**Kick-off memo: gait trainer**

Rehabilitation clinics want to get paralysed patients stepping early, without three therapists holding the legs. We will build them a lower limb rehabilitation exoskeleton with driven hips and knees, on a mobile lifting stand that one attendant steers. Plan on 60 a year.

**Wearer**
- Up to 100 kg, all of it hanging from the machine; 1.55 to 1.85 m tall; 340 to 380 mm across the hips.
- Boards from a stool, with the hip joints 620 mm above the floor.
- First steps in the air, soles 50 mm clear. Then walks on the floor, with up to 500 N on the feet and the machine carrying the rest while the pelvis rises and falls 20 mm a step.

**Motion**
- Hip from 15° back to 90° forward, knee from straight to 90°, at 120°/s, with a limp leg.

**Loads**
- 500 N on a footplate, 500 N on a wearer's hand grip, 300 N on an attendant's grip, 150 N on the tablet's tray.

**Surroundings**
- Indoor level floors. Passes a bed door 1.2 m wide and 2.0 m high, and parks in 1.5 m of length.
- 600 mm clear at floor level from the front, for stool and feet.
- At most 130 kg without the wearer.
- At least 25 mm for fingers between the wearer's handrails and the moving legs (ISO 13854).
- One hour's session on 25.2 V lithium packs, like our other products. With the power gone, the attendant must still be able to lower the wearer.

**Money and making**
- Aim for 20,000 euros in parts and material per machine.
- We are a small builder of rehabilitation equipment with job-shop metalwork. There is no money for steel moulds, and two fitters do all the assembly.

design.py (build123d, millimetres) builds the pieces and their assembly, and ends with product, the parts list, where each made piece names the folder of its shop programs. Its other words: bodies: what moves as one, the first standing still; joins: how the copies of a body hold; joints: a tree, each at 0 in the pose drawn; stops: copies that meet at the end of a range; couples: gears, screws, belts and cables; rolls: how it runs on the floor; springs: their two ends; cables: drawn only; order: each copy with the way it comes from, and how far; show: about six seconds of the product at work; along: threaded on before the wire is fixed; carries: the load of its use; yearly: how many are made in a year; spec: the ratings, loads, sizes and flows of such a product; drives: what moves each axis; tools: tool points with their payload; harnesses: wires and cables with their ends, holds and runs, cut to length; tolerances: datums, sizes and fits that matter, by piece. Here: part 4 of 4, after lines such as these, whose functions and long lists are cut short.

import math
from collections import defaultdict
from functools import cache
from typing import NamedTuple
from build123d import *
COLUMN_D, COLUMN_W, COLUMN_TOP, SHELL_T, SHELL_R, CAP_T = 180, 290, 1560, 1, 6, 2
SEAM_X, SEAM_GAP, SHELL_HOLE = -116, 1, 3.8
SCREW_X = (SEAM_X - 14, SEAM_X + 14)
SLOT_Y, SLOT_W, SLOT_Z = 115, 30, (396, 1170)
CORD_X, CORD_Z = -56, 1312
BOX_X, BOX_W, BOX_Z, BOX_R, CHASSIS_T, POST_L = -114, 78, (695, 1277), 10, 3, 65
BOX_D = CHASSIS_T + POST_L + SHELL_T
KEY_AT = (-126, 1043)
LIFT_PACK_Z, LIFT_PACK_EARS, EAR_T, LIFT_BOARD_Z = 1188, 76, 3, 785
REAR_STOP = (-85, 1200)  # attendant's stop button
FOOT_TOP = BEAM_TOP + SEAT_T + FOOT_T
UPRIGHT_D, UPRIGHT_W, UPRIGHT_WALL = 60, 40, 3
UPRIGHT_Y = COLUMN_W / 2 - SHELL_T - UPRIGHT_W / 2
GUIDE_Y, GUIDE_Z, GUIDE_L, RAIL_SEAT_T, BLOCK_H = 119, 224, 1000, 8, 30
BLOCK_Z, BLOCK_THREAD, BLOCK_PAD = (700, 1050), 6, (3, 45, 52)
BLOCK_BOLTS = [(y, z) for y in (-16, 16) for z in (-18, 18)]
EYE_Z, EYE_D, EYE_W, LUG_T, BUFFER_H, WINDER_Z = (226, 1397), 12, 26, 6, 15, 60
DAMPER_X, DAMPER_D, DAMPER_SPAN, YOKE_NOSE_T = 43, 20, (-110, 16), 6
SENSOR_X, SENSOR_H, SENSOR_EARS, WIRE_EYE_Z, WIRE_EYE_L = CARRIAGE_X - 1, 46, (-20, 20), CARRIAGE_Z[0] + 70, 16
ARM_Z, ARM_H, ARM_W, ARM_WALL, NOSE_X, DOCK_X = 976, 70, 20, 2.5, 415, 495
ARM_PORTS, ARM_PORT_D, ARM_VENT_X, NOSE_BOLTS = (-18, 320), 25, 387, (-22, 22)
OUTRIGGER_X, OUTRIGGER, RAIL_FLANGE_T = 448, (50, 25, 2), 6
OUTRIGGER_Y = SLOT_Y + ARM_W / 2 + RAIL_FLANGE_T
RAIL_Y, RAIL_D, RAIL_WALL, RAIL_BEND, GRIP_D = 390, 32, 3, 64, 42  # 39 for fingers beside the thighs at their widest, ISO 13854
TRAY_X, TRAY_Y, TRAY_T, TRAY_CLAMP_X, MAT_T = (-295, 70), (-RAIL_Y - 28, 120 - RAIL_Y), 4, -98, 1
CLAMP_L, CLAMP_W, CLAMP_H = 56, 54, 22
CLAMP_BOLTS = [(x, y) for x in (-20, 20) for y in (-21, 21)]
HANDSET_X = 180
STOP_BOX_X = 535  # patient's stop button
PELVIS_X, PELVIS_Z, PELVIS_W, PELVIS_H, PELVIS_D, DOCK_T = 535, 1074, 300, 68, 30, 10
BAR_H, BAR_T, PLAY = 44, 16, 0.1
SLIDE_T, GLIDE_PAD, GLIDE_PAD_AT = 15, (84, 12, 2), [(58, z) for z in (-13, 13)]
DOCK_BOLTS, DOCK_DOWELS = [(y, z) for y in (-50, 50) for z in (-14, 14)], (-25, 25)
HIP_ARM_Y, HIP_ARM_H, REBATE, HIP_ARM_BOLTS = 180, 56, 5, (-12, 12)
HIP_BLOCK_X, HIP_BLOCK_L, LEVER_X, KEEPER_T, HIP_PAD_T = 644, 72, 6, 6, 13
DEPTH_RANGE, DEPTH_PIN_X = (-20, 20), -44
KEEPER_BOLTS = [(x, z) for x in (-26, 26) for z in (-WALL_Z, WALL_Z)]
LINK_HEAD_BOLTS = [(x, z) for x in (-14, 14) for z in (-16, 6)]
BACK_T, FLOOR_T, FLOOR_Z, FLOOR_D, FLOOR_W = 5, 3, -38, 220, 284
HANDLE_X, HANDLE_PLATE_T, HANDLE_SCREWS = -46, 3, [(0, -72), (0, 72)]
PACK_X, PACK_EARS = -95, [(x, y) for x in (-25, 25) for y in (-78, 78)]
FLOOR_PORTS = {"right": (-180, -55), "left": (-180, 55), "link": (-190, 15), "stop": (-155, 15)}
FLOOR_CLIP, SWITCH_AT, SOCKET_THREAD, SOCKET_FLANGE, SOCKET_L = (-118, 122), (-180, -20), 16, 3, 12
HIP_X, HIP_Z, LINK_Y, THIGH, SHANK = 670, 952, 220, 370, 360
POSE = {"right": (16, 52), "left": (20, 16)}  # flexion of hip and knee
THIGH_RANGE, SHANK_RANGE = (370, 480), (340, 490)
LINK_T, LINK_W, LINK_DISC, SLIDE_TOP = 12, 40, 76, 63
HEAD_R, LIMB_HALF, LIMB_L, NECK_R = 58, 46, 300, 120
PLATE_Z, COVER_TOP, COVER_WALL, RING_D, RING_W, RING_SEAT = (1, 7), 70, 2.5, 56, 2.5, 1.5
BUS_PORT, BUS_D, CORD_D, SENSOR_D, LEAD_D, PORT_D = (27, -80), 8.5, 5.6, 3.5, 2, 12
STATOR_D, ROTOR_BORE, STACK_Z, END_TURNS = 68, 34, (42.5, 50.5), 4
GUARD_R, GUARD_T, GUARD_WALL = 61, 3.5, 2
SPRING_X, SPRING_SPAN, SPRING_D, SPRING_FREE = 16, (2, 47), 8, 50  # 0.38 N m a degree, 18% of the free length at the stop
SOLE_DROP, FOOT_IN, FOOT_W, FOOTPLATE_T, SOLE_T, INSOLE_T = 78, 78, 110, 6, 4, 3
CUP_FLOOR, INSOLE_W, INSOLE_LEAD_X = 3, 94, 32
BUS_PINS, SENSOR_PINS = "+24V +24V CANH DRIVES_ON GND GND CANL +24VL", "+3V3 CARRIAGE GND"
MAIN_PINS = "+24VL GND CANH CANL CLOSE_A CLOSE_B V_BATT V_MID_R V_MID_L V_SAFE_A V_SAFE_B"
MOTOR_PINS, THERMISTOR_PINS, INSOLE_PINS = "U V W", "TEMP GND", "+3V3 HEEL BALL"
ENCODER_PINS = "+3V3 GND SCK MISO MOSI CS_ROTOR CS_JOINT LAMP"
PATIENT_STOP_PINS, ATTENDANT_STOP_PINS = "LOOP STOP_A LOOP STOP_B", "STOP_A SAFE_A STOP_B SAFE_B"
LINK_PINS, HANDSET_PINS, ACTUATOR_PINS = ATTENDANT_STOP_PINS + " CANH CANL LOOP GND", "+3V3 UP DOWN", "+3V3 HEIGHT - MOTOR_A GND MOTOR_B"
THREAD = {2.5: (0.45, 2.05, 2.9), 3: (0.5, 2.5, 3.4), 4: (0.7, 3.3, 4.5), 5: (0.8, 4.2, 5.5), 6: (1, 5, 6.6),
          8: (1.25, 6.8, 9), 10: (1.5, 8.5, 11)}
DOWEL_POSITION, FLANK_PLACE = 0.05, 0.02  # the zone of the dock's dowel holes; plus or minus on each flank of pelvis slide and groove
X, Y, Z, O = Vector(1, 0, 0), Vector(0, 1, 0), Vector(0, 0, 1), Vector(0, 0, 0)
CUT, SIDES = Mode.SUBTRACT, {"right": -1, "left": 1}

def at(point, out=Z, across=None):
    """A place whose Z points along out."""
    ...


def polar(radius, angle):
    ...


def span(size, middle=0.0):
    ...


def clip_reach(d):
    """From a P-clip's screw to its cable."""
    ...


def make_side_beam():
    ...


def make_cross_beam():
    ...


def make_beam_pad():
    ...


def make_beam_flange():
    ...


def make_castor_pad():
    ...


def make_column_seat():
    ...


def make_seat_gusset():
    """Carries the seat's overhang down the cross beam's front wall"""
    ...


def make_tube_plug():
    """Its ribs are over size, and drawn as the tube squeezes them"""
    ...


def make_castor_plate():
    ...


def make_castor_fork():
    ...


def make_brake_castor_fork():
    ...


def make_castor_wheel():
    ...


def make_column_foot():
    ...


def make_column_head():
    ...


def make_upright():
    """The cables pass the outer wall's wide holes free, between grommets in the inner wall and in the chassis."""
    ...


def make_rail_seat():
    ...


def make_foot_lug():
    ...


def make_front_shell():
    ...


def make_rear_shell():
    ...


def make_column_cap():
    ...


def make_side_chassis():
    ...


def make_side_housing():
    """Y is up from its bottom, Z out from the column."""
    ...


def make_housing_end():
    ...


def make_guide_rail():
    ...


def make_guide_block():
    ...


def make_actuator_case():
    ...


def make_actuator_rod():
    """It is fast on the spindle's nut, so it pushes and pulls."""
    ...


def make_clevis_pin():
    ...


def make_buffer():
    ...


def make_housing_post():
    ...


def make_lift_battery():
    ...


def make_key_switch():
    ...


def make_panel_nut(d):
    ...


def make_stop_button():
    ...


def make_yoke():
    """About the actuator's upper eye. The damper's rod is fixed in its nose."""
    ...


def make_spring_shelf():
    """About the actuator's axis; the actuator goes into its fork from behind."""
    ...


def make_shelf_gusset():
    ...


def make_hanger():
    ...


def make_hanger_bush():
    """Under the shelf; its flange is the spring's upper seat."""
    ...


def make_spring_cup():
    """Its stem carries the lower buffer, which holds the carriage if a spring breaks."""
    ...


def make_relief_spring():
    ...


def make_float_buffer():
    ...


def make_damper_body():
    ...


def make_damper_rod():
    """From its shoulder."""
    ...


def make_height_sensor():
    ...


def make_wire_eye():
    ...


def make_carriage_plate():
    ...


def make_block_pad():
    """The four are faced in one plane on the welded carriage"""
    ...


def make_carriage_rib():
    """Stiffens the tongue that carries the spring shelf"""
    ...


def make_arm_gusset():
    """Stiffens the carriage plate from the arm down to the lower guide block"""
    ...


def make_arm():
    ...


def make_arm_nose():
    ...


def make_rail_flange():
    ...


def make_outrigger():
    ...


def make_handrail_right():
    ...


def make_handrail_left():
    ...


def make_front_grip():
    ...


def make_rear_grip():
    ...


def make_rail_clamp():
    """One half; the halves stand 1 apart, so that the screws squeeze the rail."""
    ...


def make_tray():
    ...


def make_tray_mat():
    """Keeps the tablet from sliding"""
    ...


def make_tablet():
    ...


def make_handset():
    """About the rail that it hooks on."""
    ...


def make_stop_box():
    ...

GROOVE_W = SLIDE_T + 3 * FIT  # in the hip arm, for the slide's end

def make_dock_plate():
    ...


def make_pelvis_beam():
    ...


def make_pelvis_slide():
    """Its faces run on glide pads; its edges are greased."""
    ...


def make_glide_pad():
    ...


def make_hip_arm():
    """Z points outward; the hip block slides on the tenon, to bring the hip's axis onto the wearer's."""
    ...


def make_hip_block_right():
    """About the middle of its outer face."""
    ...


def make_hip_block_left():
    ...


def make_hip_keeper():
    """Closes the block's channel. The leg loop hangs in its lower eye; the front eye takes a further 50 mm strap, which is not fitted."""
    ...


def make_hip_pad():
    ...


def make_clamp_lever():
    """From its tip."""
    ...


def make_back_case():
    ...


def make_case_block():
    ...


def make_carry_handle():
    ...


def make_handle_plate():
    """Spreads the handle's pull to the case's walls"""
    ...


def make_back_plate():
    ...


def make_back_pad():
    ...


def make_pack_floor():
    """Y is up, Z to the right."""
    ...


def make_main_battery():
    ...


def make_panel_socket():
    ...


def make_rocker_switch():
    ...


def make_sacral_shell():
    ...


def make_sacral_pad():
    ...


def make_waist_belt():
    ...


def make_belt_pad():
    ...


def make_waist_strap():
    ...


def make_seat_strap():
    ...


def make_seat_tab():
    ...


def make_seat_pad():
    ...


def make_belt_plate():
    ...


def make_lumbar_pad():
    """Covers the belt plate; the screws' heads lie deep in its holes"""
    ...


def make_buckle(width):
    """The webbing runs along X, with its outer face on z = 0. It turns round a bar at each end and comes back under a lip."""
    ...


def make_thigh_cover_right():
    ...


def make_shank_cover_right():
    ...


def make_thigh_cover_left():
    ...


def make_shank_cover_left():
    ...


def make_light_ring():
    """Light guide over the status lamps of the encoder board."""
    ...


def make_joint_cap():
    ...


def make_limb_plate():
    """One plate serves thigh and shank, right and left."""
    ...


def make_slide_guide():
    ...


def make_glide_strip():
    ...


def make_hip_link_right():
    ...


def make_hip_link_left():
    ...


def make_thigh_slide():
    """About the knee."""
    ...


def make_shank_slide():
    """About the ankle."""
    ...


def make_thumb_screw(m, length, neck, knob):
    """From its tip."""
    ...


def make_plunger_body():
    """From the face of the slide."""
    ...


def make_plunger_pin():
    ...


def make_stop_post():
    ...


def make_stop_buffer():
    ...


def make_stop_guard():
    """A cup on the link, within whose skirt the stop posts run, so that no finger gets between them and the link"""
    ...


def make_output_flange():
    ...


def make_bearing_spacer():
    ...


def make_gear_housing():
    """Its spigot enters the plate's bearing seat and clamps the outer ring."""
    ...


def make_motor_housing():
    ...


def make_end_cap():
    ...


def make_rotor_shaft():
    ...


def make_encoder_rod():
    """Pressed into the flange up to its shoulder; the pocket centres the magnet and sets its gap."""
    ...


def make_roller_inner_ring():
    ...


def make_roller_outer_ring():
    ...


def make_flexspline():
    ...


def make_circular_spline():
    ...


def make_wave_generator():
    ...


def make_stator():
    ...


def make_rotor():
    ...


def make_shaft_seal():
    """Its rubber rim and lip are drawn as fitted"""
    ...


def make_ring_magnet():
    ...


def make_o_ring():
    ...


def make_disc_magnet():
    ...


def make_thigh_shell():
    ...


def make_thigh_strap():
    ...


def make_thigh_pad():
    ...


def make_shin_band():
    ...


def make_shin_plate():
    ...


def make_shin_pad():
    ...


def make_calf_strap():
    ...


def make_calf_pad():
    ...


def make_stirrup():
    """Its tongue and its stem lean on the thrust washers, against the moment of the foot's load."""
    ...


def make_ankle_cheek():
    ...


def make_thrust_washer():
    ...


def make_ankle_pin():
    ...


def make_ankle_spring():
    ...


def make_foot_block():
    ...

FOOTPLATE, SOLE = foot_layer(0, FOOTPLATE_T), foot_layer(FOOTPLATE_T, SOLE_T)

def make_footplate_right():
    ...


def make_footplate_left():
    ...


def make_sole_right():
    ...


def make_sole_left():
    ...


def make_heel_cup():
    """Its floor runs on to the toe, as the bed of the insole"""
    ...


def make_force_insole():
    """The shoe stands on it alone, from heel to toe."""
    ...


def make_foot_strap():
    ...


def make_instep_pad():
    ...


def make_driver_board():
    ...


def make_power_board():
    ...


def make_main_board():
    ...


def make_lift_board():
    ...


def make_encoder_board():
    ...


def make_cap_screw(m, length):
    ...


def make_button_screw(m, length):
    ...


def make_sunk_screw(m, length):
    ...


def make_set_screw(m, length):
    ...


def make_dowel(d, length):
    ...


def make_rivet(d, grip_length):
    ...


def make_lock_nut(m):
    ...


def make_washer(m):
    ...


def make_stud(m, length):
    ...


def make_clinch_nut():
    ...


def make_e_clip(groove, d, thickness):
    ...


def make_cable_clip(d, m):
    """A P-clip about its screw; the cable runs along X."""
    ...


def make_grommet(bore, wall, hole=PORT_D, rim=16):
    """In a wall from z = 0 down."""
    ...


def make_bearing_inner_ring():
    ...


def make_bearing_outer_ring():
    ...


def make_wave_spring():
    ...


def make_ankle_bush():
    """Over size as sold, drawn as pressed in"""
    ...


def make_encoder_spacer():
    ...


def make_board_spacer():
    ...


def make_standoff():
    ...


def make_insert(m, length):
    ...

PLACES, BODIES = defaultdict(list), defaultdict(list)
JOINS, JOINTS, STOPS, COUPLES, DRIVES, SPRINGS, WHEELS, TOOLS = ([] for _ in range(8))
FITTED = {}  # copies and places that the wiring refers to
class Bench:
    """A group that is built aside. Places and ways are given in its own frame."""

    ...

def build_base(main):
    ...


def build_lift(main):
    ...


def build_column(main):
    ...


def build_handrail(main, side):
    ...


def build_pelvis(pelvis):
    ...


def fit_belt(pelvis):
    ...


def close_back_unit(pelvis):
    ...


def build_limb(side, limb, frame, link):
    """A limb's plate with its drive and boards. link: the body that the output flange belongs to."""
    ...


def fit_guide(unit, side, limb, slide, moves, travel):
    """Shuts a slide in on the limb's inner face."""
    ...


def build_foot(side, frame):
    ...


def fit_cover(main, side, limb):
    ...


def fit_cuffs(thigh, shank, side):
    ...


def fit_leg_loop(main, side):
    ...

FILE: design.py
def build_leg(main, side):
    s, (hip, knee), bracket = SIDES[side], POSE[side], f"{side} hip bracket"
    hip_frame = at((HIP_X, s * LINK_Y, HIP_Z), Y * s, X * -s)
    thigh_frame = hip_frame * Rot(0, 0, -s * hip)
    shank_frame = thigh_frame * Pos(0, -THIGH) * Rot(0, 0, s * knee)
    thigh, _ = build_limb(side, "thigh", thigh_frame, bracket)
    shank, slide = build_limb(side, "shank", shank_frame, f"{side} thigh slide")
    ankle, lower = build_foot(side, shank_frame * Pos(0, -SHANK))
    shank.mount(ankle, Z * -30)
    fit_guide(shank, side, "shank", lower, ankle.body, [v - SHANK for v in SHANK_RANGE])
    thigh.mount(shank, Z * -30)
    fit_guide(thigh, side, "thigh", slide, f"{side} thigh slide", [v - THIGH for v in THIGH_RANGE])

    link = thigh.within(Rot(0, 0, s * hip), bracket)
    link.clip(f"{side} hip", "Bus clip", BUS_D, Z * -(LINK_T + GUARD_T), -Z, Vector(*polar(s, 270 - 20 * s)), "Button screw M4x12")
    head = link.within(Pos(s * (HIP_X - HIP_BLOCK_X), PELVIS_Z - HIP_Z))
    doweled = Bench(f"{side} hip block", bracket, head.frame)
    body = doweled.put(f"Hip block {side}")
    dowel, = doweled.fix("Dowel 5x20", [Z * -(LINK_T + 1)], -Z, 35, join=("press", body))
    head.mount(doweled, Z * -30)
    head.fix("Sunk screw M6x20", LINK_HEAD_BOLTS, Z)
    main.mount(thigh, Y * s * 40)

    head, inner = main.within(head.frame, bracket), HIP_ARM_Y - LINK_Y - KEEPER_T
    keeper = FITTED[side + " keeper"] = head.put("Hip keeper", at(Z * (inner + KEEPER_T / 2), Z * -s, X * -s), Z * -10)
    head.fix("Button screw M5x14", [(x, y, inner) for x, y in KEEPER_BOLTS], -Z)
    head.put("Hip pad", at(Z * inner, -Z, X), Z * -20, join=("glue", keeper))  # hook-and-loop tape
    tenon = main.within(Pos(HIP_BLOCK_X, s * (HIP_ARM_Y + BAR_T / 2), PELVIS_Z), bracket)
    tenon.setting(f"{side} depth", bracket, (DEPTH_PIN_X, 0, -BAR_H / 2), -Z, X, DEPTH_RANGE, FITTED[f"{side} hip arm"], dowel, on=f"{side} hip arm")
    tenon.put("Clamp lever", Pos(LEVER_X, 0, (BAR_H - PLAY) / 2), Z * 25)


ROBOT = Bench("robot", "stand")
PELVIS = ROBOT.within(Pos(PELVIS_X, 0, PELVIS_Z), "carriage")
build_base(ROBOT)
build_lift(ROBOT)
build_column(ROBOT)
build_pelvis(PELVIS)
for hand in SIDES:
    build_leg(ROBOT, hand)
for hand in SIDES:
    fit_cuffs(fit_cover(ROBOT, hand, "thigh"), fit_cover(ROBOT, hand, "shank"), hand)
    fit_leg_loop(ROBOT, hand)
    build_handrail(ROBOT, hand)
fit_belt(PELVIS)
close_back_unit(PELVIS)
ROBOT.put("Handset", Pos(HANDSET_X, -RAIL_Y, ARM_Z), Z * 130, body="carriage", join=("snap", "Handrail right-1"))
ROBOT.put("Tablet", Pos(TRAY_X[1] - 110, TRAY_Y[1] - 57, ARM_Z + CLAMP_H + TRAY_T + MAT_T), Z * 30, body="carriage", join=("rests", "Tray mat-1"))

# ---------------------------------------------------------------- Wiring
# Rails
#   Motors  25.2 V, 28 A: main battery, 35 A fuse; for each leg 14 A, 25 A at peak, through two 30 A stop relays of its own
#           with precharge, a 20 A fuse and two contacts and wires to each pole (leg bus pins 1, 2 and 5, 6)
#   Logic   25.2 V, 0.6 A: main battery, 2 A fuse, rocker switch; to the main board and leg bus pin 8
#   Lift    25.2 V, 7 A: lift battery, 10 A fuse, two stop relays with precharge, transistor bridge; its logic by a 1 A fuse and the key switch
#   Loop    25.2 V, 0.25 A: from the logic of either battery, by diodes, so that the lift still lowers when the main battery is flat
#   12 V and 3.3 V, 1 A: converters on each driver board and on the lift board; 3.3 V on the main board
# Loads and inputs
#   Hip and knee motors, thermistors, rotor and joint encoders: the limb's driver board J3, J5 and J4, by their own leads
#   Driver boards: power board J2 and J3 by the leg's socket and hip bus, on from the thigh's J2 by the knee loop; CAN and a 24 V enable line
#   Insoles: the shank's driver board J6
#   Actuator and its potentiometer: lift board J4; handset J3, key switch J2; the main board runs it and reads its height by the link cable's CAN
#   Carriage's height sensor: lift board J7
#   Stop buttons: patient's (power board J6) and attendant's (lift board J5) in series on two channels; either drops all six stop relays
#   Stop relays: the controllers close each channel by a line of its own, and read the node between each pair before every start
HARNESSES = []
SIGNAL_COLOURS = ("red", "black", "yellow", "green", "blue", "white", "orange", "violet", "grey", "brown", "pink")
CAN_PAIR = ("2x0.14 screened twisted pair robot cable", 2.8, "CANH", "CANL")


def bus_wires(amps):
    return [*[("AWG16 red silicone", amps / 2)] * 2, ("yellow", 0.05), ("AWG24 white PTFE", 0.01),
            *[("AWG16 black silicone", amps / 2)] * 2, ("green", 0.05), ("AWG24 orange PTFE", 0.3)]


def plug(board, ref, **words):
    return {"board": board, "ref": ref, **words}


def threaded_plug(board, ref, **words):
    return plug(board, ref, fitted_in_place=True, **words)


def terminal(bench, on, by, point, out, row, **words):
    return {"on": on, "by": by, "at": bench.point(point), "out": bench.way(out), "row": bench.way(row), **words}


def floor_socket(key, by, heading, **words):
    """An angled plug in a socket under the back unit; its cable leaves so many degrees to the left of forward."""
    way = Vector(*polar(1, heading))
    return terminal(PELVIS, FITTED[key + " socket"], by, (*FLOOR_PORTS[key], FLOOR_Z - SOCKET_FLANGE), -Z, Z.cross(way), exit=PELVIS.way(way), **words)


def signals(size, amps):
    return [(size.format(colour), amps) for colour in SIGNAL_COLOURS]


def harness(name, after, start, way, end, pins, wires, cable=None, cover=None, late=None):
    """From start to end, pin to pin. way: free lengths, points and the names of holds. late: holds that close at a later step.
    cable: its kind and diameter, then its nets, if others run beside it as single wires."""
    holds = {k.replace(" ", "_"): FITTED[k] | ({"after": late[k]} if late and k in late else {}) for k in way if isinstance(k, str)}
    via = ["a", *[k.replace(" ", "_") if isinstance(k, str) else k for k in way], "b"]
    nets = [(str(k), net, *wire) for k, (net, wire) in enumerate(zip(pins.split(), wires), 1) if net != "-"]
    made = {"name": name, "after": after, "ends": {"a": start, "b": end}, "holds": holds, "runs": [{"via": via, "cover": cover} if cover else via]}
    cores = [n for n in nets if cable and n[1] in (cable[2:] or pins.split())]
    if cores:
        made["cables"] = [{"kind": cable[0], "d": cable[1], "from": "a", "to": "b", "cores": [[net, k, k, *wire] for k, net, *wire in cores]}]
    if singles := [n for n in nets if n not in cores]:
        made["wires"] = [[net, "a." + k, "b." + k, *wire] for k, net, *wire in singles]
    HARNESSES.append(made)


def wire_drive(name):
    limb, driver, stator = (FITTED[name][k] for k in ("bench", "driver", "stator"))
    p, wound = limb.point, STACK_Z[1] + END_TURNS / 2
    harness(name + " motor", driver, terminal(limb, stator, "lead", (-2.5, -32, wound), -Y, X, pitch=2.4), [90, p((0, -65, 48))], plug(driver, "J3"),
            MOTOR_PINS, [(f"AWG18 {colour} silicone", 7) for colour in ("red", "yellow", "blue")])
    harness(name + " thermistor", driver, terminal(limb, stator, "lead", (5, -31.7, wound), -Y, X, pitch=1), [115, p((12, -95, 52))], plug(driver, "J5"),
            THERMISTOR_PINS, signals("AWG28 {} PTFE", 0.001), cover="twisted")
    harness(name + " encoders", driver, plug(FITTED[name]["encoder"], "J1"), [130, p((-3, -50, 63)), p((-13, -100, 55))], plug(driver, "J4"),
            ENCODER_PINS, signals("AWG28 {} PTFE", 0.08))


def wire_leg(side):
    s, (thigh, shank, foot) = SIDES[side], (FITTED[f"{side} {k}"] for k in ("thigh", "shank", "foot"))
    t, k, f, b = thigh["bench"].point, shank["bench"].point, foot["bench"].point, PELVIS.point
    bow, open_by = 143 + POSE[side][1], POSE[side][1] - 15
    hung = f"Clamp lever-{list(SIDES).index(side) + 1}"
    harness(side + " hip bus", hung, floor_socket(side, "M17 8", 20 * s, keyed="same pins as the other leg's"),
            [95, side + " pack", 335, b((0, s * 195, -46)), b((50, s * 197, -58)), side + " hip", 130, t((s * 18, -50, -38)), side + " thigh port",
             155, t((s * 27, -110, 50)), t((s * 12, -155, 60))], threaded_plug(thigh["driver"], "J1", keyed="same pins as J2"),
            BUS_PINS, bus_wires(14), CAN_PAIR, "sleeve")
    harness(side + " knee loop", hung, plug(thigh["driver"], "J2", keyed="same pins as J1"),
            [135, t((s * -14, -240, 57)), t((s * -16, -262, 28)), side + " thigh loop",
             380, t((s * 95, -256, 11)), t((s * bow, -280 + open_by, 11)), k((s * bow, -80 - open_by, 18)), k((s * 95, -103, 21)), side + " shank loop",
             135, k((s * 8, -108, 38)), k((0, -155, 60))], plug(shank["driver"], "J1", keyed="same pins as J2"), BUS_PINS, bus_wires(7), CAN_PAIR, "sleeve")
    x, y, lead = -s * INSOLE_LEAD_X, CUP_FLOOR + INSOLE_T / 2 - SOLE_DROP, clip_reach(LEAD_D)
    harness(side + " insole", hung, terminal(foot["bench"], foot["insole"], "lead", (x, y, INSOLE_W / 2 - FOOT_IN), Z, X),
            [140, f((x, y + 1, -22)), f((x, -50, 6)), f((x / 2, -15, 12)), side + " ankle",
             330, k((lead, -LIMB_L, 10)), k((17, -262, 24)), k((29, -180, 32)), k((24, -153, 46)), k((18, -205, 53))],
            threaded_plug(shank["driver"], "J6"), INSOLE_PINS, signals("{}", 0.001), ("3x0.05 robot cable", LEAD_D))


def wire_back_unit():
    b, board, mounted = PELVIS.point, "Power board-1", "@back plate"
    harness("main battery", mounted, terminal(PELVIS, "Main battery-1", "lead", (PACK_X, 0, FLOOR_Z + FLOOR_T + 72), Z, Y), [125], plug(board, "J1"),
            "GND BATT", [(f"AWG12 {colour} silicone", 28) for colour in ("black", "red")])
    harness("on-off switch", mounted, terminal(PELVIS, "Rocker switch-1", "spade 4.8", (*SWITCH_AT, FLOOR_Z + 17), Z, X, pitch=7),
            [245, b((-130, -24, 90))], plug(board, "J4"), "SWITCH +24VL", [("AWG22 red", 0.6), ("AWG22 orange", 0.6)], cover="twisted")
    harness("main board", "Main board-1", plug(board, "J5"), [80], plug("Main board-1", "J1"), MAIN_PINS, signals("AWG24 {}", 0.2), cover="twisted")

    def to_socket(key, ref, way, pins, wires, cable=None, cover="twisted", **words):
        cups = terminal(PELVIS, FITTED[key + " socket"], "lead", (*FLOOR_PORTS[key], FLOOR_Z + SOCKET_L), Z, Y, pitch=1)
        harness(key + " socket", mounted, cups, way, plug(board, ref, **words), pins, wires, cable, cover)

    for (side, s), ref in zip(SIDES.items(), ("J2", "J3")):
        to_socket(side, ref, [245, b((-130, s * 57, 95))], BUS_PINS.replace("+24V ", f"+24V_{side[0].upper()} "), bus_wires(14), CAN_PAIR, "sleeve",
                  keyed="same pins as the other leg's")
    to_socket("link", "J7", [320, b((-135, 36, 145))], LINK_PINS, signals("AWG24 {}", 0.25))
    to_socket("stop", "J6", [240, b((-120, 28, 88))], PATIENT_STOP_PINS, signals("AWG24 {}", 0.13))
    for key, y in (("outer tie", RAIL_Y - 70), ("inner tie", OUTRIGGER_Y + 70)):
        FITTED[key] = {"tie": "Outrigger-2", "at": [OUTRIGGER_X, y, ARM_Z + (OUTRIGGER[1] + CORD_D) / 2], "along": [0, 1, 0]}
    harness("patient's stop", "@left handrail", terminal(ROBOT, "Stop box-1", "lead", (STOP_BOX_X - 32, RAIL_Y, ARM_Z + CLAMP_H + 8), -X, Y),
            [105, "outer tie", 125, "inner tie", 215, [OUTRIGGER_X, SLOT_Y, ARM_Z + 41]],
            floor_socket("stop", "M12 4", 50), PATIENT_STOP_PINS, signals("{}", 0.13), ("4x0.34 cable", CORD_D))


def wire_column():
    board, open_column, wall = "Lift board-1", "E-clip 9-1", -COLUMN_W / 2

    def from_housing(name, ref, inside, way, end, pins, wires, kind, late=None, d=CORD_D):
        harness(name, open_column, threaded_plug(board, ref, after=board), [*inside, name + " out", *way], end, pins, wires, (kind, d),
                late={name + " out": board} | (late or {}))

    def port(name):
        return FITTED[name + " in"]["at"]

    # The holds by tape are cable ties on self-adhesive mounts
    FITTED["chassis"] = {"by": "tape", "on": "Side chassis-1", "at": [-144, wall - CHASSIS_T - 1.5, 945], "along": [0, 0, 1]}
    FITTED["upright"] = {"by": "tape", "on": "Upright-1", "at": [SEAM_X, (UPRIGHT_W + CORD_D) / 2 - UPRIGHT_Y, 800], "along": [0, 0, 1]}  # clear of the spring cup
    from_housing("actuator", "J4", [115, [SEAM_X, -205, 880]], [168, port("actuator"), [SEAM_X, -84, 875], "upright", 141, "actuator", 268],
                 terminal(ROBOT, "Actuator case-1", "lead", (SEAM_X, -64, EYE_Z[0] + 180), Z, X), ACTUATOR_PINS,
                 [("red", 0.01), ("yellow", 0.01), (), ("brown 1 mm2", 7), ("black", 0.01), ("blue 1 mm2", 7)], "5x0.14 cable")
    FITTED["upright foot"] = FITTED["upright"] | {"at": [SCREW_X[1], FITTED["sensor 1"]["at"][1], 290]}
    from_housing("sensor", "J7", [135, [-126, -184, 905]], [125, port("sensor"), [-103, -86, 918], "sensor 3", 217, "sensor 2", 217, "sensor 1",
                                                           153, "upright foot", 155, [-97, -80, 240], [-86, -25, 222]],
                 terminal(ROBOT, "Height sensor-1", "lead", (SENSOR_X - 15, 0, FOOT_TOP + 15), -X, Y), SENSOR_PINS, signals("{}", 0.004), "3x0.14 cable",
                 d=SENSOR_D)
    FITTED["actuator tube"] = {"by": "tape", "on": "Actuator case-1", "at": [SEAM_X - 23 - CORD_D / 2, 0, 695], "along": [0, 1, 0]}  # below the hangers' reach
    from_housing("link", "J6", [200, [-140, -198, 860], [-141, -198, 930]],
                 [160, port("link"), [-128, -80, 935], "link down", 245, [-141, -85, 735], "actuator tube", 135, [-141, 70, 695], "link",
                  570, [-135, 98, 555], [-95, 77, 510], [-56, 56, 555], "carriage",
                  585, [-46, 72, 958], [ARM_PORTS[0], SLOT_Y - 9, ARM_Z], [20, SLOT_Y + 2, ARM_Z], [150, SLOT_Y + 2, ARM_Z],
                  [285, SLOT_Y + 2, ARM_Z], [ARM_PORTS[1], SLOT_Y - 9, ARM_Z], [342, 75, ARM_Z + 20]],
                 floor_socket("link", "M12 8", 90, after="@pack floor"), LINK_PINS, signals("{}", 0.25), "8x0.14 twisted pair robot cable")
    from_housing("stop", "J5", [210, [-102, -196, 865], [-115, -200, 935]],
                 [178, port("stop"), [-126, -78, 1020], "stop", 330, [-108, -97, 1265], [-130, -90, 1305], [-150, -86, 1275]],  # plugged with the shell 250 off
                 terminal(ROBOT, "Stop button-1", "M12 4", (30 - COLUMN_D, *REAR_STOP), X, Y, exit=[0, 0, 1]),
                 ATTENDANT_STOP_PINS, signals("{}", 0.13), "4x0.34 cable")
    from_housing("handset", "J3", [225, [-88, -200, 885], [-90, -202, 965]],
                 [155, port("handset"), [-108, -78, 1040], "handset", 260, [-75, -95, 1270], "cord",
                  1090, [CORD_X, wall - 35, 1260], [-40, wall - 50, 800], [60, -270, 660], [170, 32 - RAIL_Y, 780]],
                 terminal(ROBOT, "Handset-1", "lead", (HANDSET_X, RAIL_D / 2 + 11 - RAIL_Y, ARM_Z - 104), -Z, X, after="Handset-1"),
                 HANDSET_PINS, signals("{}", 0.02), "3x0.25 robot cable", {"cord": board})
    via, = HARNESSES[-1]["runs"]
    HARNESSES[-1]["runs"] = [via[:via.index("cord") + 1], {"via": via[via.index("cord"):], "cover": "grey spiral"}]  # a coiled cord
    harness("lift battery", board, terminal(ROBOT, "Lift battery-1", "lead", (-88, wall - 23, LIFT_PACK_Z - 68), -Z, Y),
            [330, [-83, -172, 930], [-82, -200, 850]], plug(board, "J1"), "GND BATT", [(f"AWG16 {colour} silicone", 7) for colour in ("black", "red")])
    harness("key switch", board, terminal(ROBOT, "Key switch-1", "solder", (KEY_AT[0], wall - BOX_D + 24, KEY_AT[1]), Y, X, pitch=4),
            [145, [-138, -158, 1020], "chassis", 125, [-142, -175, 875]], plug(board, "J2"), "KEY UNLOCKED", signals("AWG24 {}", 0.25), cover="twisted")


wire_column()
wire_back_unit()
for hand in SIDES:
    wire_drive(hand + " thigh")
    wire_drive(hand + " shank")
    wire_leg(hand)

# ---------------------------------------------------------------- Pieces
GREY, WHITE, BLACK, NAVY = "#c4c3bd paint", "#eceef2 paint", "#17181a paint", "#232a3c"
MADE = [
    ("structural steel S355", "#d2d3d8 paint", "Side beam, Cross beam, Beam pad, Beam flange, Castor pad, Column seat, Seat gusset"),
    ("structural steel S355", GREY, "Column foot, Column head, Upright, Rail seat, Foot lug, Carriage plate, Carriage rib, "
                                    "Spring shelf, Shelf gusset, Block pad, Arm, Arm gusset, Arm nose"),
    ("spring steel", "blackened steel", "Relief spring"),
    ("acetal (POM)", "white plastic", "Hanger bush"),
    ("steel DC01", GREY, "Front shell, Rear shell, Side housing, Housing end"),
    ("aluminium 5052-H32", GREY, "Column cap"),
    ("stainless steel 304", "stainless steel", "Handrail right, Handrail left, Outrigger, Rail flange"),
    ("stainless steel 303", "stainless steel", "Clevis pin, Hanger, Ankle pin, Rotor shaft, Encoder rod"),
    ("stainless steel 420", "stainless steel", "Stirrup"),  # bar as sold, tempered to 800 MPa
    ("aluminium 5052-H32", "aluminium", "Side chassis, Belt plate, Handle plate"),
    ("aluminium 5052-H32", BLACK, "Pack floor, Sacral shell"),
    ("aluminium 6061-T6", "aluminium", "Hip block right, Hip block left, Ankle cheek, Motor housing, End cap, Bearing spacer, Case block, "
                                       "Tray, Rail clamp, Yoke, Spring cup"),
    ("aluminium 6061-T6", "#1b1c1f anodised", "Pelvis beam, Back plate, Slide guide, Foot block"),
    ("aluminium 7075-T6", "aluminium", "Hip link right, Hip link left, Thigh slide, Shank slide, Output flange, Gear housing, Stop post, Shin band, "
                                       "Hip keeper"),
    ("aluminium 7075-T6", "#1b1c1f anodised", "Dock plate, Limb plate, Pelvis slide, Hip arm, Thigh shell, Footplate right, Footplate left"),
    ("PA12", WHITE, "Thigh cover right, Thigh cover left, Shank cover right, Shank cover left, Joint cap"),
    ("ABS", "#141517 plastic", "Back case"),
    ("PA12", NAVY + " plastic", "Heel cup"),
    ("PA12", "#1b1c1f plastic", "Stop guard"),
    ("resin", "#d8283c plastic", "Light ring"),
    ("ABS", "white plastic", "Shin plate"),
    ("PET", "white plastic", "Glide strip"),
    ("PTFE", "white plastic", "Glide pad"),
    ("TPU", "black rubber", "Stop buffer, Float buffer"),
    ("rubber", "black rubber", "Sole right, Sole left"),
    ("rubber", "#b4b5b3 rubber", "Tray mat"),
    ("foam", "black foam", "Back pad, Sacral pad, Hip pad, Belt pad, Lumbar pad, Seat pad, Thigh pad, Shin pad, Calf pad, Instep pad"),  # closed-cell EVA
    ("fabric", "#17181a fabric", "Waist belt, Waist strap, Seat strap, Seat tab, Thigh strap, Foot strap"),
    ("fabric", NAVY + " fabric", "Calf strap"),
    ("FR4", "green plastic", "Driver board, Encoder board, Power board, Main board, Lift board"),
]
STANDARD = {"Cap screw": "ISO4762", "Button screw": "ISO7380", "Sunk screw": "ISO10642", "Set screw": "ISO4026", "Dowel": "ISO2338",
            "Rivet": "RIVET", "Lock nut": "ISO10511", "E-clip": "DIN6799", "Insert": "INSERT", "Washer": "ISO7089", "Stud": "STUD"}


def unit(name, material, finish, grams, threads=(), **words):
    return {"bought": name, "material": material, "finish": finish, "grams": grams, "threads": list(threads), **words}


def thread(d, start, run, male=False, pitch=None):
    return {"male": male, "d": d, "pitch": pitch or THREAD[d][0], "from": list(Vector(start)), "to": list(Vector(start) + run)}


CASTOR = "swivel castor 75 mm, plate 54 x 54, 125 kg"
BRAKE_CASTOR = "swivel castor 75 mm with wheel and swivel brake, long pedal, plate 54 x 54, 125 kg"
GUIDE = "profile rail linear guide HGR20 x 1000 with HGH20CA blocks"
ACTUATOR = ("linear actuator 24 V 7 A, 3 kN push and pull, 570 stroke, self-locking worm, safety nut, limit switches, "
            "position potentiometer, manual override, eyes crossed")
DAMPER = "hydraulic damper M20x1.5, stroke 70, 1500 N, 2 N s/mm both ways"
PLUNGER = "spring index plunger M8, pin 4"
GEAR = "strain wave reducer set CSD-25-100, big bore, wave generator hub bored to order"
MOTOR = "frameless torque motor 68 x 8, 24 V 160 W, 0.6 N m, peak 1.5 N m, with thermistor"
CROSSED_ROLLER = "crossed roller bearing RA7008UU, sealed"
BOUGHT = {
    "Tube plug": unit("ribbed tube plug 90 x 70", "HDPE", "#3a3b3e plastic", 28),
    "Castor plate": unit(CASTOR, "steel", "zinc steel", 160),
    "Castor fork": unit(CASTOR, "steel", "zinc steel", 180),
    "Castor wheel": unit(CASTOR, "PA6", "#7d8286 rubber", 110),
    "Brake castor plate": unit(BRAKE_CASTOR, "steel", "zinc steel", 160),
    "Brake castor fork": unit(BRAKE_CASTOR, "steel", "zinc steel", 260),
    "Brake castor wheel": unit(BRAKE_CASTOR, "PA6", "#7d8286 rubber", 110),
    "Guide rail": unit(GUIDE, "steel", "steel", 2210),
    "Guide block": unit(GUIDE, "steel", "steel", 300, [thread(5, (BLOCK_H, y, z), X * -BLOCK_THREAD) for y, z in BLOCK_BOLTS]),
    "Actuator case": unit(ACTUATOR, "aluminium", "grey plastic", 2700),
    "Actuator rod": unit(ACTUATOR, "steel", "chrome", 930),
    "Damper body": unit(DAMPER, "steel", "blackened steel", 170, [thread(DAMPER_D, Z * DAMPER_SPAN[0], Z * (DAMPER_SPAN[1] - DAMPER_SPAN[0]), True, 1.5)]),
    "Damper rod": unit(DAMPER, "steel", "chrome", 50, [thread(5, O, Z * (YOKE_NOSE_T + 8), True)]),
    "Damper nut": unit("thin nut M20x1.5", "steel", "zinc steel", 5, [thread(DAMPER_D, O, Z * 3, pitch=1.5)]),
    "Height sensor": unit("draw-wire position sensor 750 mm, potentiometer 1 kOhm, 3.3 V", "PC", "black plastic", 45),
    "Wire eye": unit("crimp eye M3 for a 0.5 mm measuring wire", "brass", "nickel", 2),
    "Buffer": unit("rubber buffer 20 x 15 with stud M6", "rubber", "black rubber", 12, [thread(6, O, Z * -6, True)]),
    "Housing post": unit("hexagon spacer M3, 65 long, male-female", "steel", "zinc steel", 16, [thread(3, O, Z * -8, True), thread(3, Z * POST_L, Z * -10)]),
    "Lift battery": unit("Li-ion battery pack 7S2P 25.2 V 5.7 Ah with protection, thermistor and charging socket", "ABS", "#27303a plastic", 760),
    "Main battery": unit("Li-ion battery pack 7S4P 25.2 V 11.4 Ah, 35 A, with protection, thermistor and charging socket", "ABS", "#27303a plastic", 1500),
    "Key switch": unit("key switch 12 mm, 30 V 1 A", "zinc", "black plastic", 18, [thread(12, O, Z * -12, True, 1)]),
    "Switch nut": unit("panel nut M12x1", "brass", "nickel", 3, [thread(12, O, Z * 3, pitch=1)]),
    "Stop button": unit("emergency stop button 22 mm, latching, 2 NC, 24 V 2 A, with M12 socket", "PA6", "#c0281e plastic", 45, [thread(22, O, Z * -12, True, 1)]),
    "Button nut": unit("panel nut M22x1", "PA6", "black plastic", 2, [thread(22, O, Z * 3, pitch=1)]),
    "Stop box": unit("emergency stop button in its box with brass bushes, latching, 2 NC, 24 V 2 A", "PC", "#c0281e plastic", 110, [thread(4, q, Z * 9) for q in CLAMP_BOLTS]),
    "Rocker switch": {"bought": "SWITCH rocker"},
    **{f"{name} socket": unit(f"panel socket {kind}, M16x1.5 mount", "brass", "nickel", 18, [thread(SOCKET_THREAD, O, Z * -SOCKET_L, True, 1.5)])
       for name, kind in (("Leg", "M17 8-way"), ("Link", "M12 8-way"), ("Stop", "M12 4-way"))},
    "Socket nut": unit("panel nut M16x1.5", "brass", "nickel", 4, [thread(SOCKET_THREAD, O, Z * 3, pitch=1.5)]),
    "Handset": unit("actuator handset, up and down, with hook", "ABS", "#d8d7d2 plastic", 130),
    "Tablet": unit("tablet computer 8 inch", "aluminium", "#b9bcc0 plastic", 320, prop=True),
    "Front grip": unit("foam handle grip 32 x 42 x 270, closed end", "foam", "#1c1e24 rubber", 35),
    "Rear grip": unit("foam handle grip 32 x 42 x 275, closed end", "foam", "#1c1e24 rubber", 35),
    "Carry handle": unit("inclined bow handle, brass bushes M5 on 144 centres", "PA6", "black plastic", 70, [thread(5, q, Z * 9) for q in HANDLE_SCREWS]),
    "Clamp lever": unit("clamping lever M8 with brass tip", "zinc", "aluminium", 70, [thread(8, O, Z * 15, True)]),
    "Length screw": unit("thumb screw M8x50", "steel", "#b9b6ae plastic", 24, [thread(8, O, Z * 50, True)]),
    "Width screw": unit("thumb screw M8x16", "steel", "#b9b6ae plastic", 14, [thread(8, O, Z * 16, True)]),
    "Pad screw": unit("thumb screw M6x17 with shoulder", "steel", "#b9b6ae plastic", 14, [thread(6, O, Z * 17, True)]),
    "Plunger body": unit(PLUNGER, "steel", "stainless steel", 9, [thread(8, Z * 0.5, Z * 11.5, True)]),
    "Plunger pin": unit(PLUNGER, "steel", "#d8d7d2 plastic", 6),
    "Wide buckle": unit("side-release buckle for 50 mm webbing", "acetal (POM)", "black plastic", 14),
    "Seat buckle": unit("harness buckle for 50 mm webbing, 2.2 kN, stays shut under load", "PA6-GF30", "black plastic", 40),
    "Narrow buckle": unit("side-release buckle for 38 mm webbing", "acetal (POM)", "black plastic", 11),
    "Roller inner ring": unit(CROSSED_ROLLER, "steel", "steel", 50),
    "Roller outer ring": unit(CROSSED_ROLLER, "steel", "steel", 50),
    "Flexspline": unit(GEAR, "steel", "steel", 40),
    "Circular spline": unit(GEAR, "steel", "steel", 115),
    "Wave generator": unit(GEAR, "steel", "steel", 85),
    "Stator": unit(MOTOR, "steel", "copper", 155),
    "Rotor": unit(MOTOR, "steel", "nickel", 33),
    "Bearing inner ring": {"bought": "BEARING 6801"},
    "Bearing outer ring": {"bought": "BEARING 6801"},
    "Wave spring": unit("wave spring washer for a 21 mm bore, free height 1.6, gap type, three waves, 0.4 thick, 89 N fitted", "spring steel", "steel", 0.3),
    "Shaft seal": unit("radial shaft seal 12 x 18 x 3 NBR", "rubber NBR", "black rubber", 1),
    "O-ring": {"bought": "ORING 85x1.5"},
    "Ring magnet": unit("ring magnet 17 x 10 x 2, 10 poles on its face", "steel", "nickel", 2),  # their fields cancel on the axis, at the joint's sensor
    "Disc magnet": unit("encoder magnet 3 x 2, diametral", "steel", "nickel", 0.1),
    "Force insole": unit("force-sensing insole, heel and ball, resistive, 3.3 V", "rubber", "#2a2c30 rubber", 70),
    "Ankle spring": unit(f"die spring 8 x 4, extra heavy, free length {SPRING_FREE}, 43 N/mm", "spring steel", "steel", 10),
    "Ankle bush": unit("steel-backed PTFE plain bush 10 x 12 x 12", "steel", "steel", 3),
    "Thrust washer": unit("steel-backed PTFE thrust washer 26 x 44 x 1.5", "steel", "steel", 11),
    "Encoder spacer": unit("nylon spacer 2.7 x 5 x 2.5", "PA6", "white plastic", 0.1),
    "Board spacer": unit("nylon spacer 3.2 x 6 x 5", "PA6", "white plastic", 0.1),
    "Standoff": {"bought": "STANDOFF M3x10"},
    "Clinch nut": {"bought": "CLINCH M6"},
    **{f"{name} clip": unit(f"nylon P-clip for {d} mm cable", "PA6", "black plastic", 1)
       for name, d in (("Bus", BUS_D), ("Cord", CORD_D), ("Sensor", SENSOR_D), ("Lead", LEAD_D))},
    **{name: unit("rubber " + name.lower(), "rubber", "black rubber", 1)
       for name in ("Grommet", "Sensor grommet", "Plate grommet", "Cord grommet", "Arm grommet", "Blanking plug")},
}
PIECES = {name: {"folder": name.lower().replace(" ", "_"), "material": material, "finish": finish}
          for material, finish, names in MADE for name in names.split(", ")} | BOUGHT
PIECES |= {name: {"bought": name.replace(kind, norm)} | ({"finish": "zinc steel"} if "screw" in kind else {})
           for name in PLACES for kind, norm in STANDARD.items() if name.startswith(kind)}


def dock_dowel_holes(face, x):
    return {"datums": [[face, 0, 0]], "features": [{"at": [x, y, 0], "size": "H7", "position": DOWEL_POSITION} for y in DOCK_DOWELS]}


def flanks(middle, width):
    return {"features": [{"at": list(middle + X * x), "place": FLANK_PLACE} for x in span(width)]}


TOLERANCES = {
    "Dock plate": dock_dowel_holes(0, -DOCK_T / 2),
    "Pelvis beam": dock_dowel_holes(-PELVIS_D, -(PELVIS_D + BAR_T) / 2),
    "Pelvis slide": flanks(Y * (HIP_ARM_Y + REBATE / 2), SLIDE_T),
    "Hip arm": flanks(Vector(-BAR_T / 2, 0, REBATE / 2), GROOVE_W),
}


def sole_height(hip, knee, ankle=0):
    """Of heel or toe, whichever is lower, with the lift as drawn."""
    down, ahead = polar(1, hip - knee + ankle)
    pivot = HIP_Z - polar(THIGH, hip)[0] - polar(SHANK, hip - knee)[0]
    return min(pivot + (p.Y - SOLE_DROP) * down + p.X * ahead for run in SOLE.side(0) for p in run)


def standing(right, left):
    """The carriage's travel that leaves the lower sole just off the floor."""
    return round(18 - min(sole_height(*right), sole_height(*left)))


def stride(right, left, seconds, **others):
    move = {f"{side} {joint}": angle - pose for side, angles in zip(SIDES, (right, left))
            for joint, angle, pose in zip(("hip", "knee", "ankle"), (*angles, 0), (*POSE[side], 0))}
    move |= {"lift": standing(right, left)} | others
    return {"move": move | {"float": max(0, standing(right, left) - move["lift"])}, "seconds": seconds}


SQUAT = [(a, a) for a in (5, 35, 74, 35, 5)]
GAIT = [(28, 55, 5), (18, 6, 0), (3, 6, 3), (-10, 12, 14)]  # swing, heel strike, stance, push-off
STRIKE_FLOAT = 7  # the feet bear 120 N at heel strike and 400 N at mid-stance; the springs carry the rest
SHOW = [*[stride(legs, legs, 0.6) for legs in SQUAT],
        *[stride(GAIT[k % 4], GAIT[(k + 2) % 4], 0.5, lift=standing(GAIT[1], GAIT[3]) - STRIKE_FLOAT, roll=130 * (k + 1)) for k in range(8)],
        stride(*POSE.values(), 0.7, lift=0)]


def copies(name, piece):
    return [place * piece for place in PLACES[name]]


if __name__ == "__main__":
    assembly = Compound(children=[
        *copies("Cross beam", make_cross_beam()),  # Cross beam
        *copies("Beam flange", make_beam_flange()),  # Beam flange
        *copies("Column seat", make_column_seat()),  # Column seat
        *copies("Seat gusset", make_seat_gusset()),  # Seat gusset
        *copies("Dowel 10x16", make_dowel(10, 16)),  # Dowel 10x16
        *copies("Side beam", make_side_beam()),  # Side beam
        *copies("Beam pad", make_beam_pad()),  # Beam pad
        *copies("Castor pad", make_castor_pad()),  # Castor pad
        *copies("Tube plug", make_tube_plug()),  # Tube plug
        *copies("Cap screw M8x16", make_cap_screw(8, 16)),  # Cap screw M8x16
        *copies("Castor wheel", make_castor_wheel()),  # Castor wheel
        *copies("Castor plate", make_castor_plate()),  # Castor plate
        *copies("Castor fork", make_castor_fork()),  # Castor fork
        *copies("Brake castor wheel", make_castor_wheel()),  # Brake castor wheel
        *copies("Brake castor plate", make_castor_plate()),  # Brake castor plate
        *copies("Brake castor fork", make_brake_castor_fork()),  # Brake castor fork
        *copies("Button screw M6x10", make_button_screw(6, 10)),  # Button screw M6x10
        *copies("Column foot", make_column_foot()),  # Column foot
        *copies("Upright", make_upright()),  # Upright
        *copies("Rail seat", make_rail_seat()),  # Rail seat
        *copies("Foot lug", make_foot_lug()),  # Foot lug
        *copies("Column head", make_column_head()),  # Column head
        *copies("Cap screw M10x25", make_cap_screw(10, 25)),  # Cap screw M10x25
        *copies("Guide rail", make_guide_rail()),  # Guide rail
        *copies("Cap screw M5x16", make_cap_screw(5, 16)),  # Cap screw M5x16
        *copies("Guide block", make_guide_block()),  # Guide block
        *copies("Buffer", make_buffer()),  # Buffer
        *copies("Grommet", make_grommet(CORD_D, CHASSIS_T)),  # Grommet
        *copies("Cord clip", make_cable_clip(CORD_D, 3)),  # Cord clip
        *copies("Button screw M3x6", make_button_screw(3, 6)),  # Button screw M3x6
        *copies("Carriage plate", make_carriage_plate()),  # Carriage plate
        *copies("Arm", make_arm()),  # Arm
        *copies("Arm gusset", make_arm_gusset()),  # Arm gusset
        *copies("Arm nose", make_arm_nose()),  # Arm nose
        *copies("Carriage rib", make_carriage_rib()),  # Carriage rib
        *copies("Spring shelf", make_spring_shelf()),  # Spring shelf
        *copies("Shelf gusset", make_shelf_gusset()),  # Shelf gusset
        *copies("Block pad", make_block_pad()),  # Block pad
        *copies("Arm grommet", make_grommet(22, ARM_WALL, ARM_PORT_D, 29)),  # Arm grommet
        *copies("Washer M5", make_washer(5)),  # Washer M5
        *copies("Actuator case", make_actuator_case()),  # Actuator case
        *copies("Actuator rod", make_actuator_rod()),  # Actuator rod

        *copies("Yoke", make_yoke()),  # Yoke
        *copies("Hanger", make_hanger()),  # Hanger
        *copies("Hanger bush", make_hanger_bush()),  # Hanger bush
        *copies("Spring cup", make_spring_cup()),  # Spring cup
        *copies("Relief spring", make_relief_spring()),  # Relief spring
        *copies("Float buffer", make_float_buffer()),  # Float buffer
        *copies("Damper body", make_damper_body()),  # Damper body
        *copies("Damper rod", make_damper_rod()),  # Damper rod
        *copies("Damper nut", make_panel_nut(DAMPER_D)),  # Damper nut
        *copies("Height sensor", make_height_sensor()),  # Height sensor
        *copies("Wire eye", make_wire_eye()),  # Wire eye
        *copies("Sensor clip", make_cable_clip(SENSOR_D, 3)),  # Sensor clip
        *copies("Sensor grommet", make_grommet(SENSOR_D, CHASSIS_T)),  # Sensor grommet
        *copies("Clevis pin", make_clevis_pin()),  # Clevis pin
        *copies("E-clip 9", make_e_clip(9, 18.5, 1.1)),  # E-clip 9
        *copies("Front shell", make_front_shell()),  # Front shell
        *copies("Cord grommet", make_grommet(CORD_D, SHELL_T, 18, 25)),  # Cord grommet
        *copies("Rear shell", make_rear_shell()),  # Rear shell
        *copies("Stop button", make_stop_button()),  # Stop button
        *copies("Button nut", make_panel_nut(22)),  # Button nut
        *copies("Column cap", make_column_cap()),  # Column cap
        *copies("Button screw M4x8", make_button_screw(4, 8)),  # Button screw M4x8
        *copies("Side chassis", make_side_chassis()),  # Side chassis
        *copies("Standoff", make_standoff()),  # Standoff
        *copies("Stud M4x12", make_stud(4, 12)),  # Stud M4x12
        *copies("Button screw M3x8", make_button_screw(3, 8)),  # Button screw M3x8
        *copies("Housing post", make_housing_post()),  # Housing post
        *copies("Lift battery", make_lift_battery()),  # Lift battery
        *copies("Lock nut M4", make_lock_nut(4)),  # Lock nut M4
        *copies("Lift board", make_lift_board()),  # Lift board
        *copies("Side housing", make_side_housing()),  # Side housing
        *copies("Housing end", make_housing_end()),  # Housing end
        *copies("Key switch", make_key_switch()),  # Key switch
        *copies("Switch nut", make_panel_nut(12)),  # Switch nut
        *copies("Dock plate", make_dock_plate()),  # Dock plate
        *copies("Sunk screw M8x25", make_sunk_screw(8, 25)),  # Sunk screw M8x25
        *copies("Pelvis beam", make_pelvis_beam()),  # Pelvis beam
        *copies("Dowel 8x20", make_dowel(8, 20)),  # Dowel 8x20
        *copies("Dowel 5x20", make_dowel(5, 20)),  # Dowel 5x20
        *copies("Pack floor", make_pack_floor()),  # Pack floor
        *copies("Rocker switch", make_rocker_switch()),  # Rocker switch
        *copies("Leg socket", make_panel_socket()),  # Leg socket
        *copies("Link socket", make_panel_socket()),  # Link socket
        *copies("Stop socket", make_panel_socket()),  # Stop socket
        *copies("Socket nut", make_panel_nut(SOCKET_THREAD)),  # Socket nut
        *copies("Bus clip", make_cable_clip(BUS_D, 4)),  # Bus clip
        *copies("Button screw M4x12", make_button_screw(4, 12)),  # Button screw M4x12
        *copies("Cap screw M8x25", make_cap_screw(8, 25)),  # Cap screw M8x25
        *copies("Main battery", make_main_battery()),  # Main battery
        *copies("Pelvis slide", make_pelvis_slide()),  # Pelvis slide
        *copies("Glide pad", make_glide_pad()),  # Glide pad
        *copies("Hip arm", make_hip_arm()),  # Hip arm
        *copies("Plunger pin", make_plunger_pin()),  # Plunger pin
        *copies("Plunger body", make_plunger_body()),  # Plunger body
        *copies("Width screw", make_thumb_screw(8, 16, 4, 22)),  # Width screw
        *copies("Back plate", make_back_plate()),  # Back plate
        *copies("Case block", make_case_block()),  # Case block
        *copies("Sunk screw M4x12", make_sunk_screw(4, 12)),  # Sunk screw M4x12
        *copies("Power board", make_power_board()),  # Power board
        *copies("Main board", make_main_board()),  # Main board
        *copies("Sunk screw M5x16", make_sunk_screw(5, 16)),  # Sunk screw M5x16
        *copies("Sacral shell", make_sacral_shell()),  # Sacral shell
        *copies("Clinch nut", make_clinch_nut()),  # Clinch nut
        *copies("Sacral pad", make_sacral_pad()),  # Sacral pad
        *copies("Pad screw", make_thumb_screw(6, 17, 34, 26)),  # Pad screw
        *copies("Waist belt", make_waist_belt()),  # Waist belt
        *copies("Belt pad", make_belt_pad()),  # Belt pad
        *copies("Seat strap", make_seat_strap()),  # Seat strap
        *copies("Seat tab", make_seat_tab()),  # Seat tab
        *copies("Seat pad", make_seat_pad()),  # Seat pad
        *copies("Seat buckle", make_buckle(50)),  # Seat buckle
        *copies("Waist strap", make_waist_strap()),  # Waist strap
        *copies("Wide buckle", make_buckle(50)),  # Wide buckle
        *copies("Belt plate", make_belt_plate()),  # Belt plate
        *copies("Lumbar pad", make_lumbar_pad()),  # Lumbar pad
        *copies("Button screw M5x20", make_button_screw(5, 20)),  # Button screw M5x20
        *copies("Lock nut M5", make_lock_nut(5)),  # Lock nut M5
        *copies("Limb plate", make_limb_plate()),  # Limb plate
        *copies("Glide strip", make_glide_strip()),  # Glide strip
        *copies("Roller outer ring", make_roller_outer_ring()),  # Roller outer ring
        *copies("Roller inner ring", make_roller_inner_ring()),  # Roller inner ring
        *copies("Output flange", make_output_flange()),  # Output flange
        *copies("Gear housing", make_gear_housing()),  # Gear housing
        *copies("Dowel 3x10", make_dowel(3, 10)),  # Dowel 3x10
        *copies("Flexspline", make_flexspline()),  # Flexspline
        *copies("Cap screw M4x10", make_cap_screw(4, 10)),  # Cap screw M4x10
        *copies("Circular spline", make_circular_spline()),  # Circular spline
        *copies("Cap screw M3x12", make_cap_screw(3, 12)),  # Cap screw M3x12
        *copies("O-ring", make_o_ring()),  # O-ring
        *copies("Rotor shaft", make_rotor_shaft()),  # Rotor shaft
        *copies("Rotor", make_rotor()),  # Rotor
        *copies("Bearing inner ring", make_bearing_inner_ring()),  # Bearing inner ring
        *copies("Bearing outer ring", make_bearing_outer_ring()),  # Bearing outer ring
        *copies("Motor housing", make_motor_housing()),  # Motor housing
        *copies("Shaft seal", make_shaft_seal()),  # Shaft seal
        *copies("Stator", make_stator()),  # Stator
        *copies("Wave spring", make_wave_spring()),  # Wave spring
        *copies("End cap", make_end_cap()),  # End cap
        *copies("Ring magnet", make_ring_magnet()),  # Ring magnet
        *copies("Wave generator", make_wave_generator()),  # Wave generator
        *copies("E-clip 8", make_e_clip(8, 16, 1)),  # E-clip 8
        *copies("Cap screw M4x35", make_cap_screw(4, 35)),  # Cap screw M4x35
        *copies("Encoder rod", make_encoder_rod()),  # Encoder rod
        *copies("Disc magnet", make_disc_magnet()),  # Disc magnet
        *copies("Encoder spacer", make_encoder_spacer()),  # Encoder spacer
        *copies("Encoder board", make_encoder_board()),  # Encoder board
        *copies("Button screw M2.5x8", make_button_screw(2.5, 8)),  # Button screw M2.5x8
        *copies("Board spacer", make_board_spacer()),  # Board spacer
        *copies("Driver board", make_driver_board()),  # Driver board
        *copies("Blanking plug", make_grommet(0, PLATE_Z[1] - PLATE_Z[0])),  # Blanking plug
        *copies("Plate grommet", make_grommet(BUS_D, PLATE_Z[1] - PLATE_Z[0])),  # Plate grommet
        *copies("Button screw M4x6", make_button_screw(4, 6)),  # Button screw M4x6
        *copies("Stop buffer", make_stop_buffer()),  # Stop buffer
        *copies("Stop post", make_stop_post()),  # Stop post
        *copies("Stop guard", make_stop_guard()),  # Stop guard
        *copies("Bearing spacer", make_bearing_spacer()),  # Bearing spacer
        *copies("Dowel 4x12", make_dowel(4, 12)),  # Dowel 4x12
        *copies("Hip link right", make_hip_link_right()),  # Hip link right
        *copies("Thigh slide", make_thigh_slide()),  # Thigh slide
        *copies("Footplate right", make_footplate_right()),  # Footplate right
        *copies("Sole right", make_sole_right()),  # Sole right
        *copies("Sole left", make_sole_left()),  # Sole left
        *copies("Heel cup", make_heel_cup()),  # Heel cup
        *copies("Foot strap", make_foot_strap()),  # Foot strap
        *copies("Rivet 4x5", make_rivet(4, 5)),  # Rivet 4x5
        *copies("Sunk screw M3x8", make_sunk_screw(3, 8)),  # Sunk screw M3x8
        *copies("Force insole", make_force_insole()),  # Force insole
        *copies("Instep pad", make_instep_pad()),  # Instep pad
        *copies("Shank slide", make_shank_slide()),  # Shank slide
        *copies("Stirrup", make_stirrup()),  # Stirrup
        *copies("Ankle bush", make_ankle_bush()),  # Ankle bush
        *copies("Ankle spring", make_ankle_spring()),  # Ankle spring
        *copies("Ankle cheek", make_ankle_cheek()),  # Ankle cheek
        *copies("Thrust washer", make_thrust_washer()),  # Thrust washer
        *copies("Sunk screw M4x25", make_sunk_screw(4, 25)),  # Sunk screw M4x25
        *copies("Ankle pin", make_ankle_pin()),  # Ankle pin
        *copies("Lead clip", make_cable_clip(LEAD_D, 4)),  # Lead clip
        *copies("Foot block", make_foot_block()),  # Foot block
        *copies("Sunk screw M6x25", make_sunk_screw(6, 25)),  # Sunk screw M6x25
        *copies("Slide guide", make_slide_guide()),  # Slide guide
        *copies("Dowel 5x16", make_dowel(5, 16)),  # Dowel 5x16
        *copies("Cap screw M5x20", make_cap_screw(5, 20)),  # Cap screw M5x20
        *copies("Set screw M8x12", make_set_screw(8, 12)),  # Set screw M8x12
        *copies("Length screw", make_thumb_screw(8, 50, 6, 18)),  # Length screw
        *copies("Hip block right", make_hip_block_right()),  # Hip block right
        *copies("Sunk screw M6x20", make_sunk_screw(6, 20)),  # Sunk screw M6x20
        *copies("Hip keeper", make_hip_keeper()),  # Hip keeper
        *copies("Button screw M5x12", make_button_screw(5, 12)),  # Button screw M5x12
        *copies("Hip pad", make_hip_pad()),  # Hip pad
        *copies("Clamp lever", make_clamp_lever()),  # Clamp lever
        *copies("Hip link left", make_hip_link_left()),  # Hip link left
        *copies("Footplate left", make_footplate_left()),  # Footplate left
        *copies("Hip block left", make_hip_block_left()),  # Hip block left
        *copies("Thigh cover right", make_thigh_cover_right()),  # Thigh cover right
        *copies("Insert M3x6", make_insert(3, 6)),  # Insert M3x6
        *copies("Cap screw M3x25", make_cap_screw(3, 25)),  # Cap screw M3x25
        *copies("Light ring", make_light_ring()),  # Light ring
        *copies("Joint cap", make_joint_cap()),  # Joint cap
        *copies("Shank cover right", make_shank_cover_right()),  # Shank cover right
        *copies("Thigh shell", make_thigh_shell()),  # Thigh shell
        *copies("Thigh strap", make_thigh_strap()),  # Thigh strap
        *copies("Thigh pad", make_thigh_pad()),  # Thigh pad
        *copies("Shin band", make_shin_band()),  # Shin band
        *copies("Shin plate", make_shin_plate()),  # Shin plate
        *copies("Rivet 4x8", make_rivet(4, 8)),  # Rivet 4x8
        *copies("Rivet 4x9", make_rivet(4, 9)),  # Rivet 4x9
        *copies("Calf strap", make_calf_strap()),  # Calf strap
        *copies("Narrow buckle", make_buckle(38)),  # Narrow buckle
        *copies("Calf pad", make_calf_pad()),  # Calf pad
        *copies("Shin pad", make_shin_pad()),  # Shin pad
        *copies("Handrail right", make_handrail_right()),  # Handrail right
        *copies("Outrigger", make_outrigger()),  # Outrigger
        *copies("Rail flange", make_rail_flange()),  # Rail flange
        *copies("Front grip", make_front_grip()),  # Front grip
        *copies("Rear grip", make_rear_grip()),  # Rear grip
        *copies("Rail clamp", make_rail_clamp()),  # Rail clamp
        *copies("Tray", make_tray()),  # Tray
        *copies("Tray mat", make_tray_mat()),  # Tray mat
        *copies("Sunk screw M4x55", make_sunk_screw(4, 55)),  # Sunk screw M4x55
        *copies("Cap screw M6x20", make_cap_screw(6, 20)),  # Cap screw M6x20
        *copies("Thigh cover left", make_thigh_cover_left()),  # Thigh cover left
        *copies("Shank cover left", make_shank_cover_left()),  # Shank cover left
        *copies("Handrail left", make_handrail_left()),  # Handrail left
        *copies("Stop box", make_stop_box()),  # Stop box
        *copies("Cap screw M4x50", make_cap_screw(4, 50)),  # Cap screw M4x50
        *copies("Back case", make_back_case()),  # Back case
        *copies("Carry handle", make_carry_handle()),  # Carry handle
        *copies("Handle plate", make_handle_plate()),  # Handle plate
        *copies("Button screw M5x14", make_button_screw(5, 14)),  # Button screw M5x14
        *copies("Back pad", make_back_pad()),  # Back pad
        *copies("Handset", make_handset()),  # Handset
        *copies("Tablet", make_tablet()),  # Tablet
    ])

product = {
    "name": "Gait exoskeleton on a mobile lifting column",
    "yearly": 60,
    "pieces": PIECES,
    "tolerances": TOLERANCES,
    "bodies": dict(BODIES),
    "joins": JOINS,
    "joints": JOINTS,
    "stops": STOPS,
    "couples": COUPLES,
    "drives": DRIVES,
    "tools": TOOLS,
    "springs": SPRINGS,
    "rolls": {"along": [1, 0, 0], "wheels": WHEELS},
    "cables": [{"d": 0.5, "finish": "stainless steel",  # the height sensor's measuring wire
                "through": [["stand", [SENSOR_X, 0, FOOT_TOP + SENSOR_H], [0, 0, 1]], ["carriage", [SENSOR_X, 0, WIRE_EYE_Z - WIRE_EYE_L], [0, 0, 1]]]}],
    "harnesses": HARNESSES,
    "order": ROBOT.steps,
    "show": SHOW,
    "carries": [{"on": ["Seat strap-1", "Seat strap-2"], "newtons": 1000}],
    "spec": {"grams": 106000,
             "volts": 25.2,
             "loads": [{"on": "Footplate right-1", "newtons": 500}, {"on": "Front grip-1", "newtons": 500},
                       {"on": "Rear grip-1", "newtons": 300}, {"on": "Tray-1", "newtons": 150}]},
}
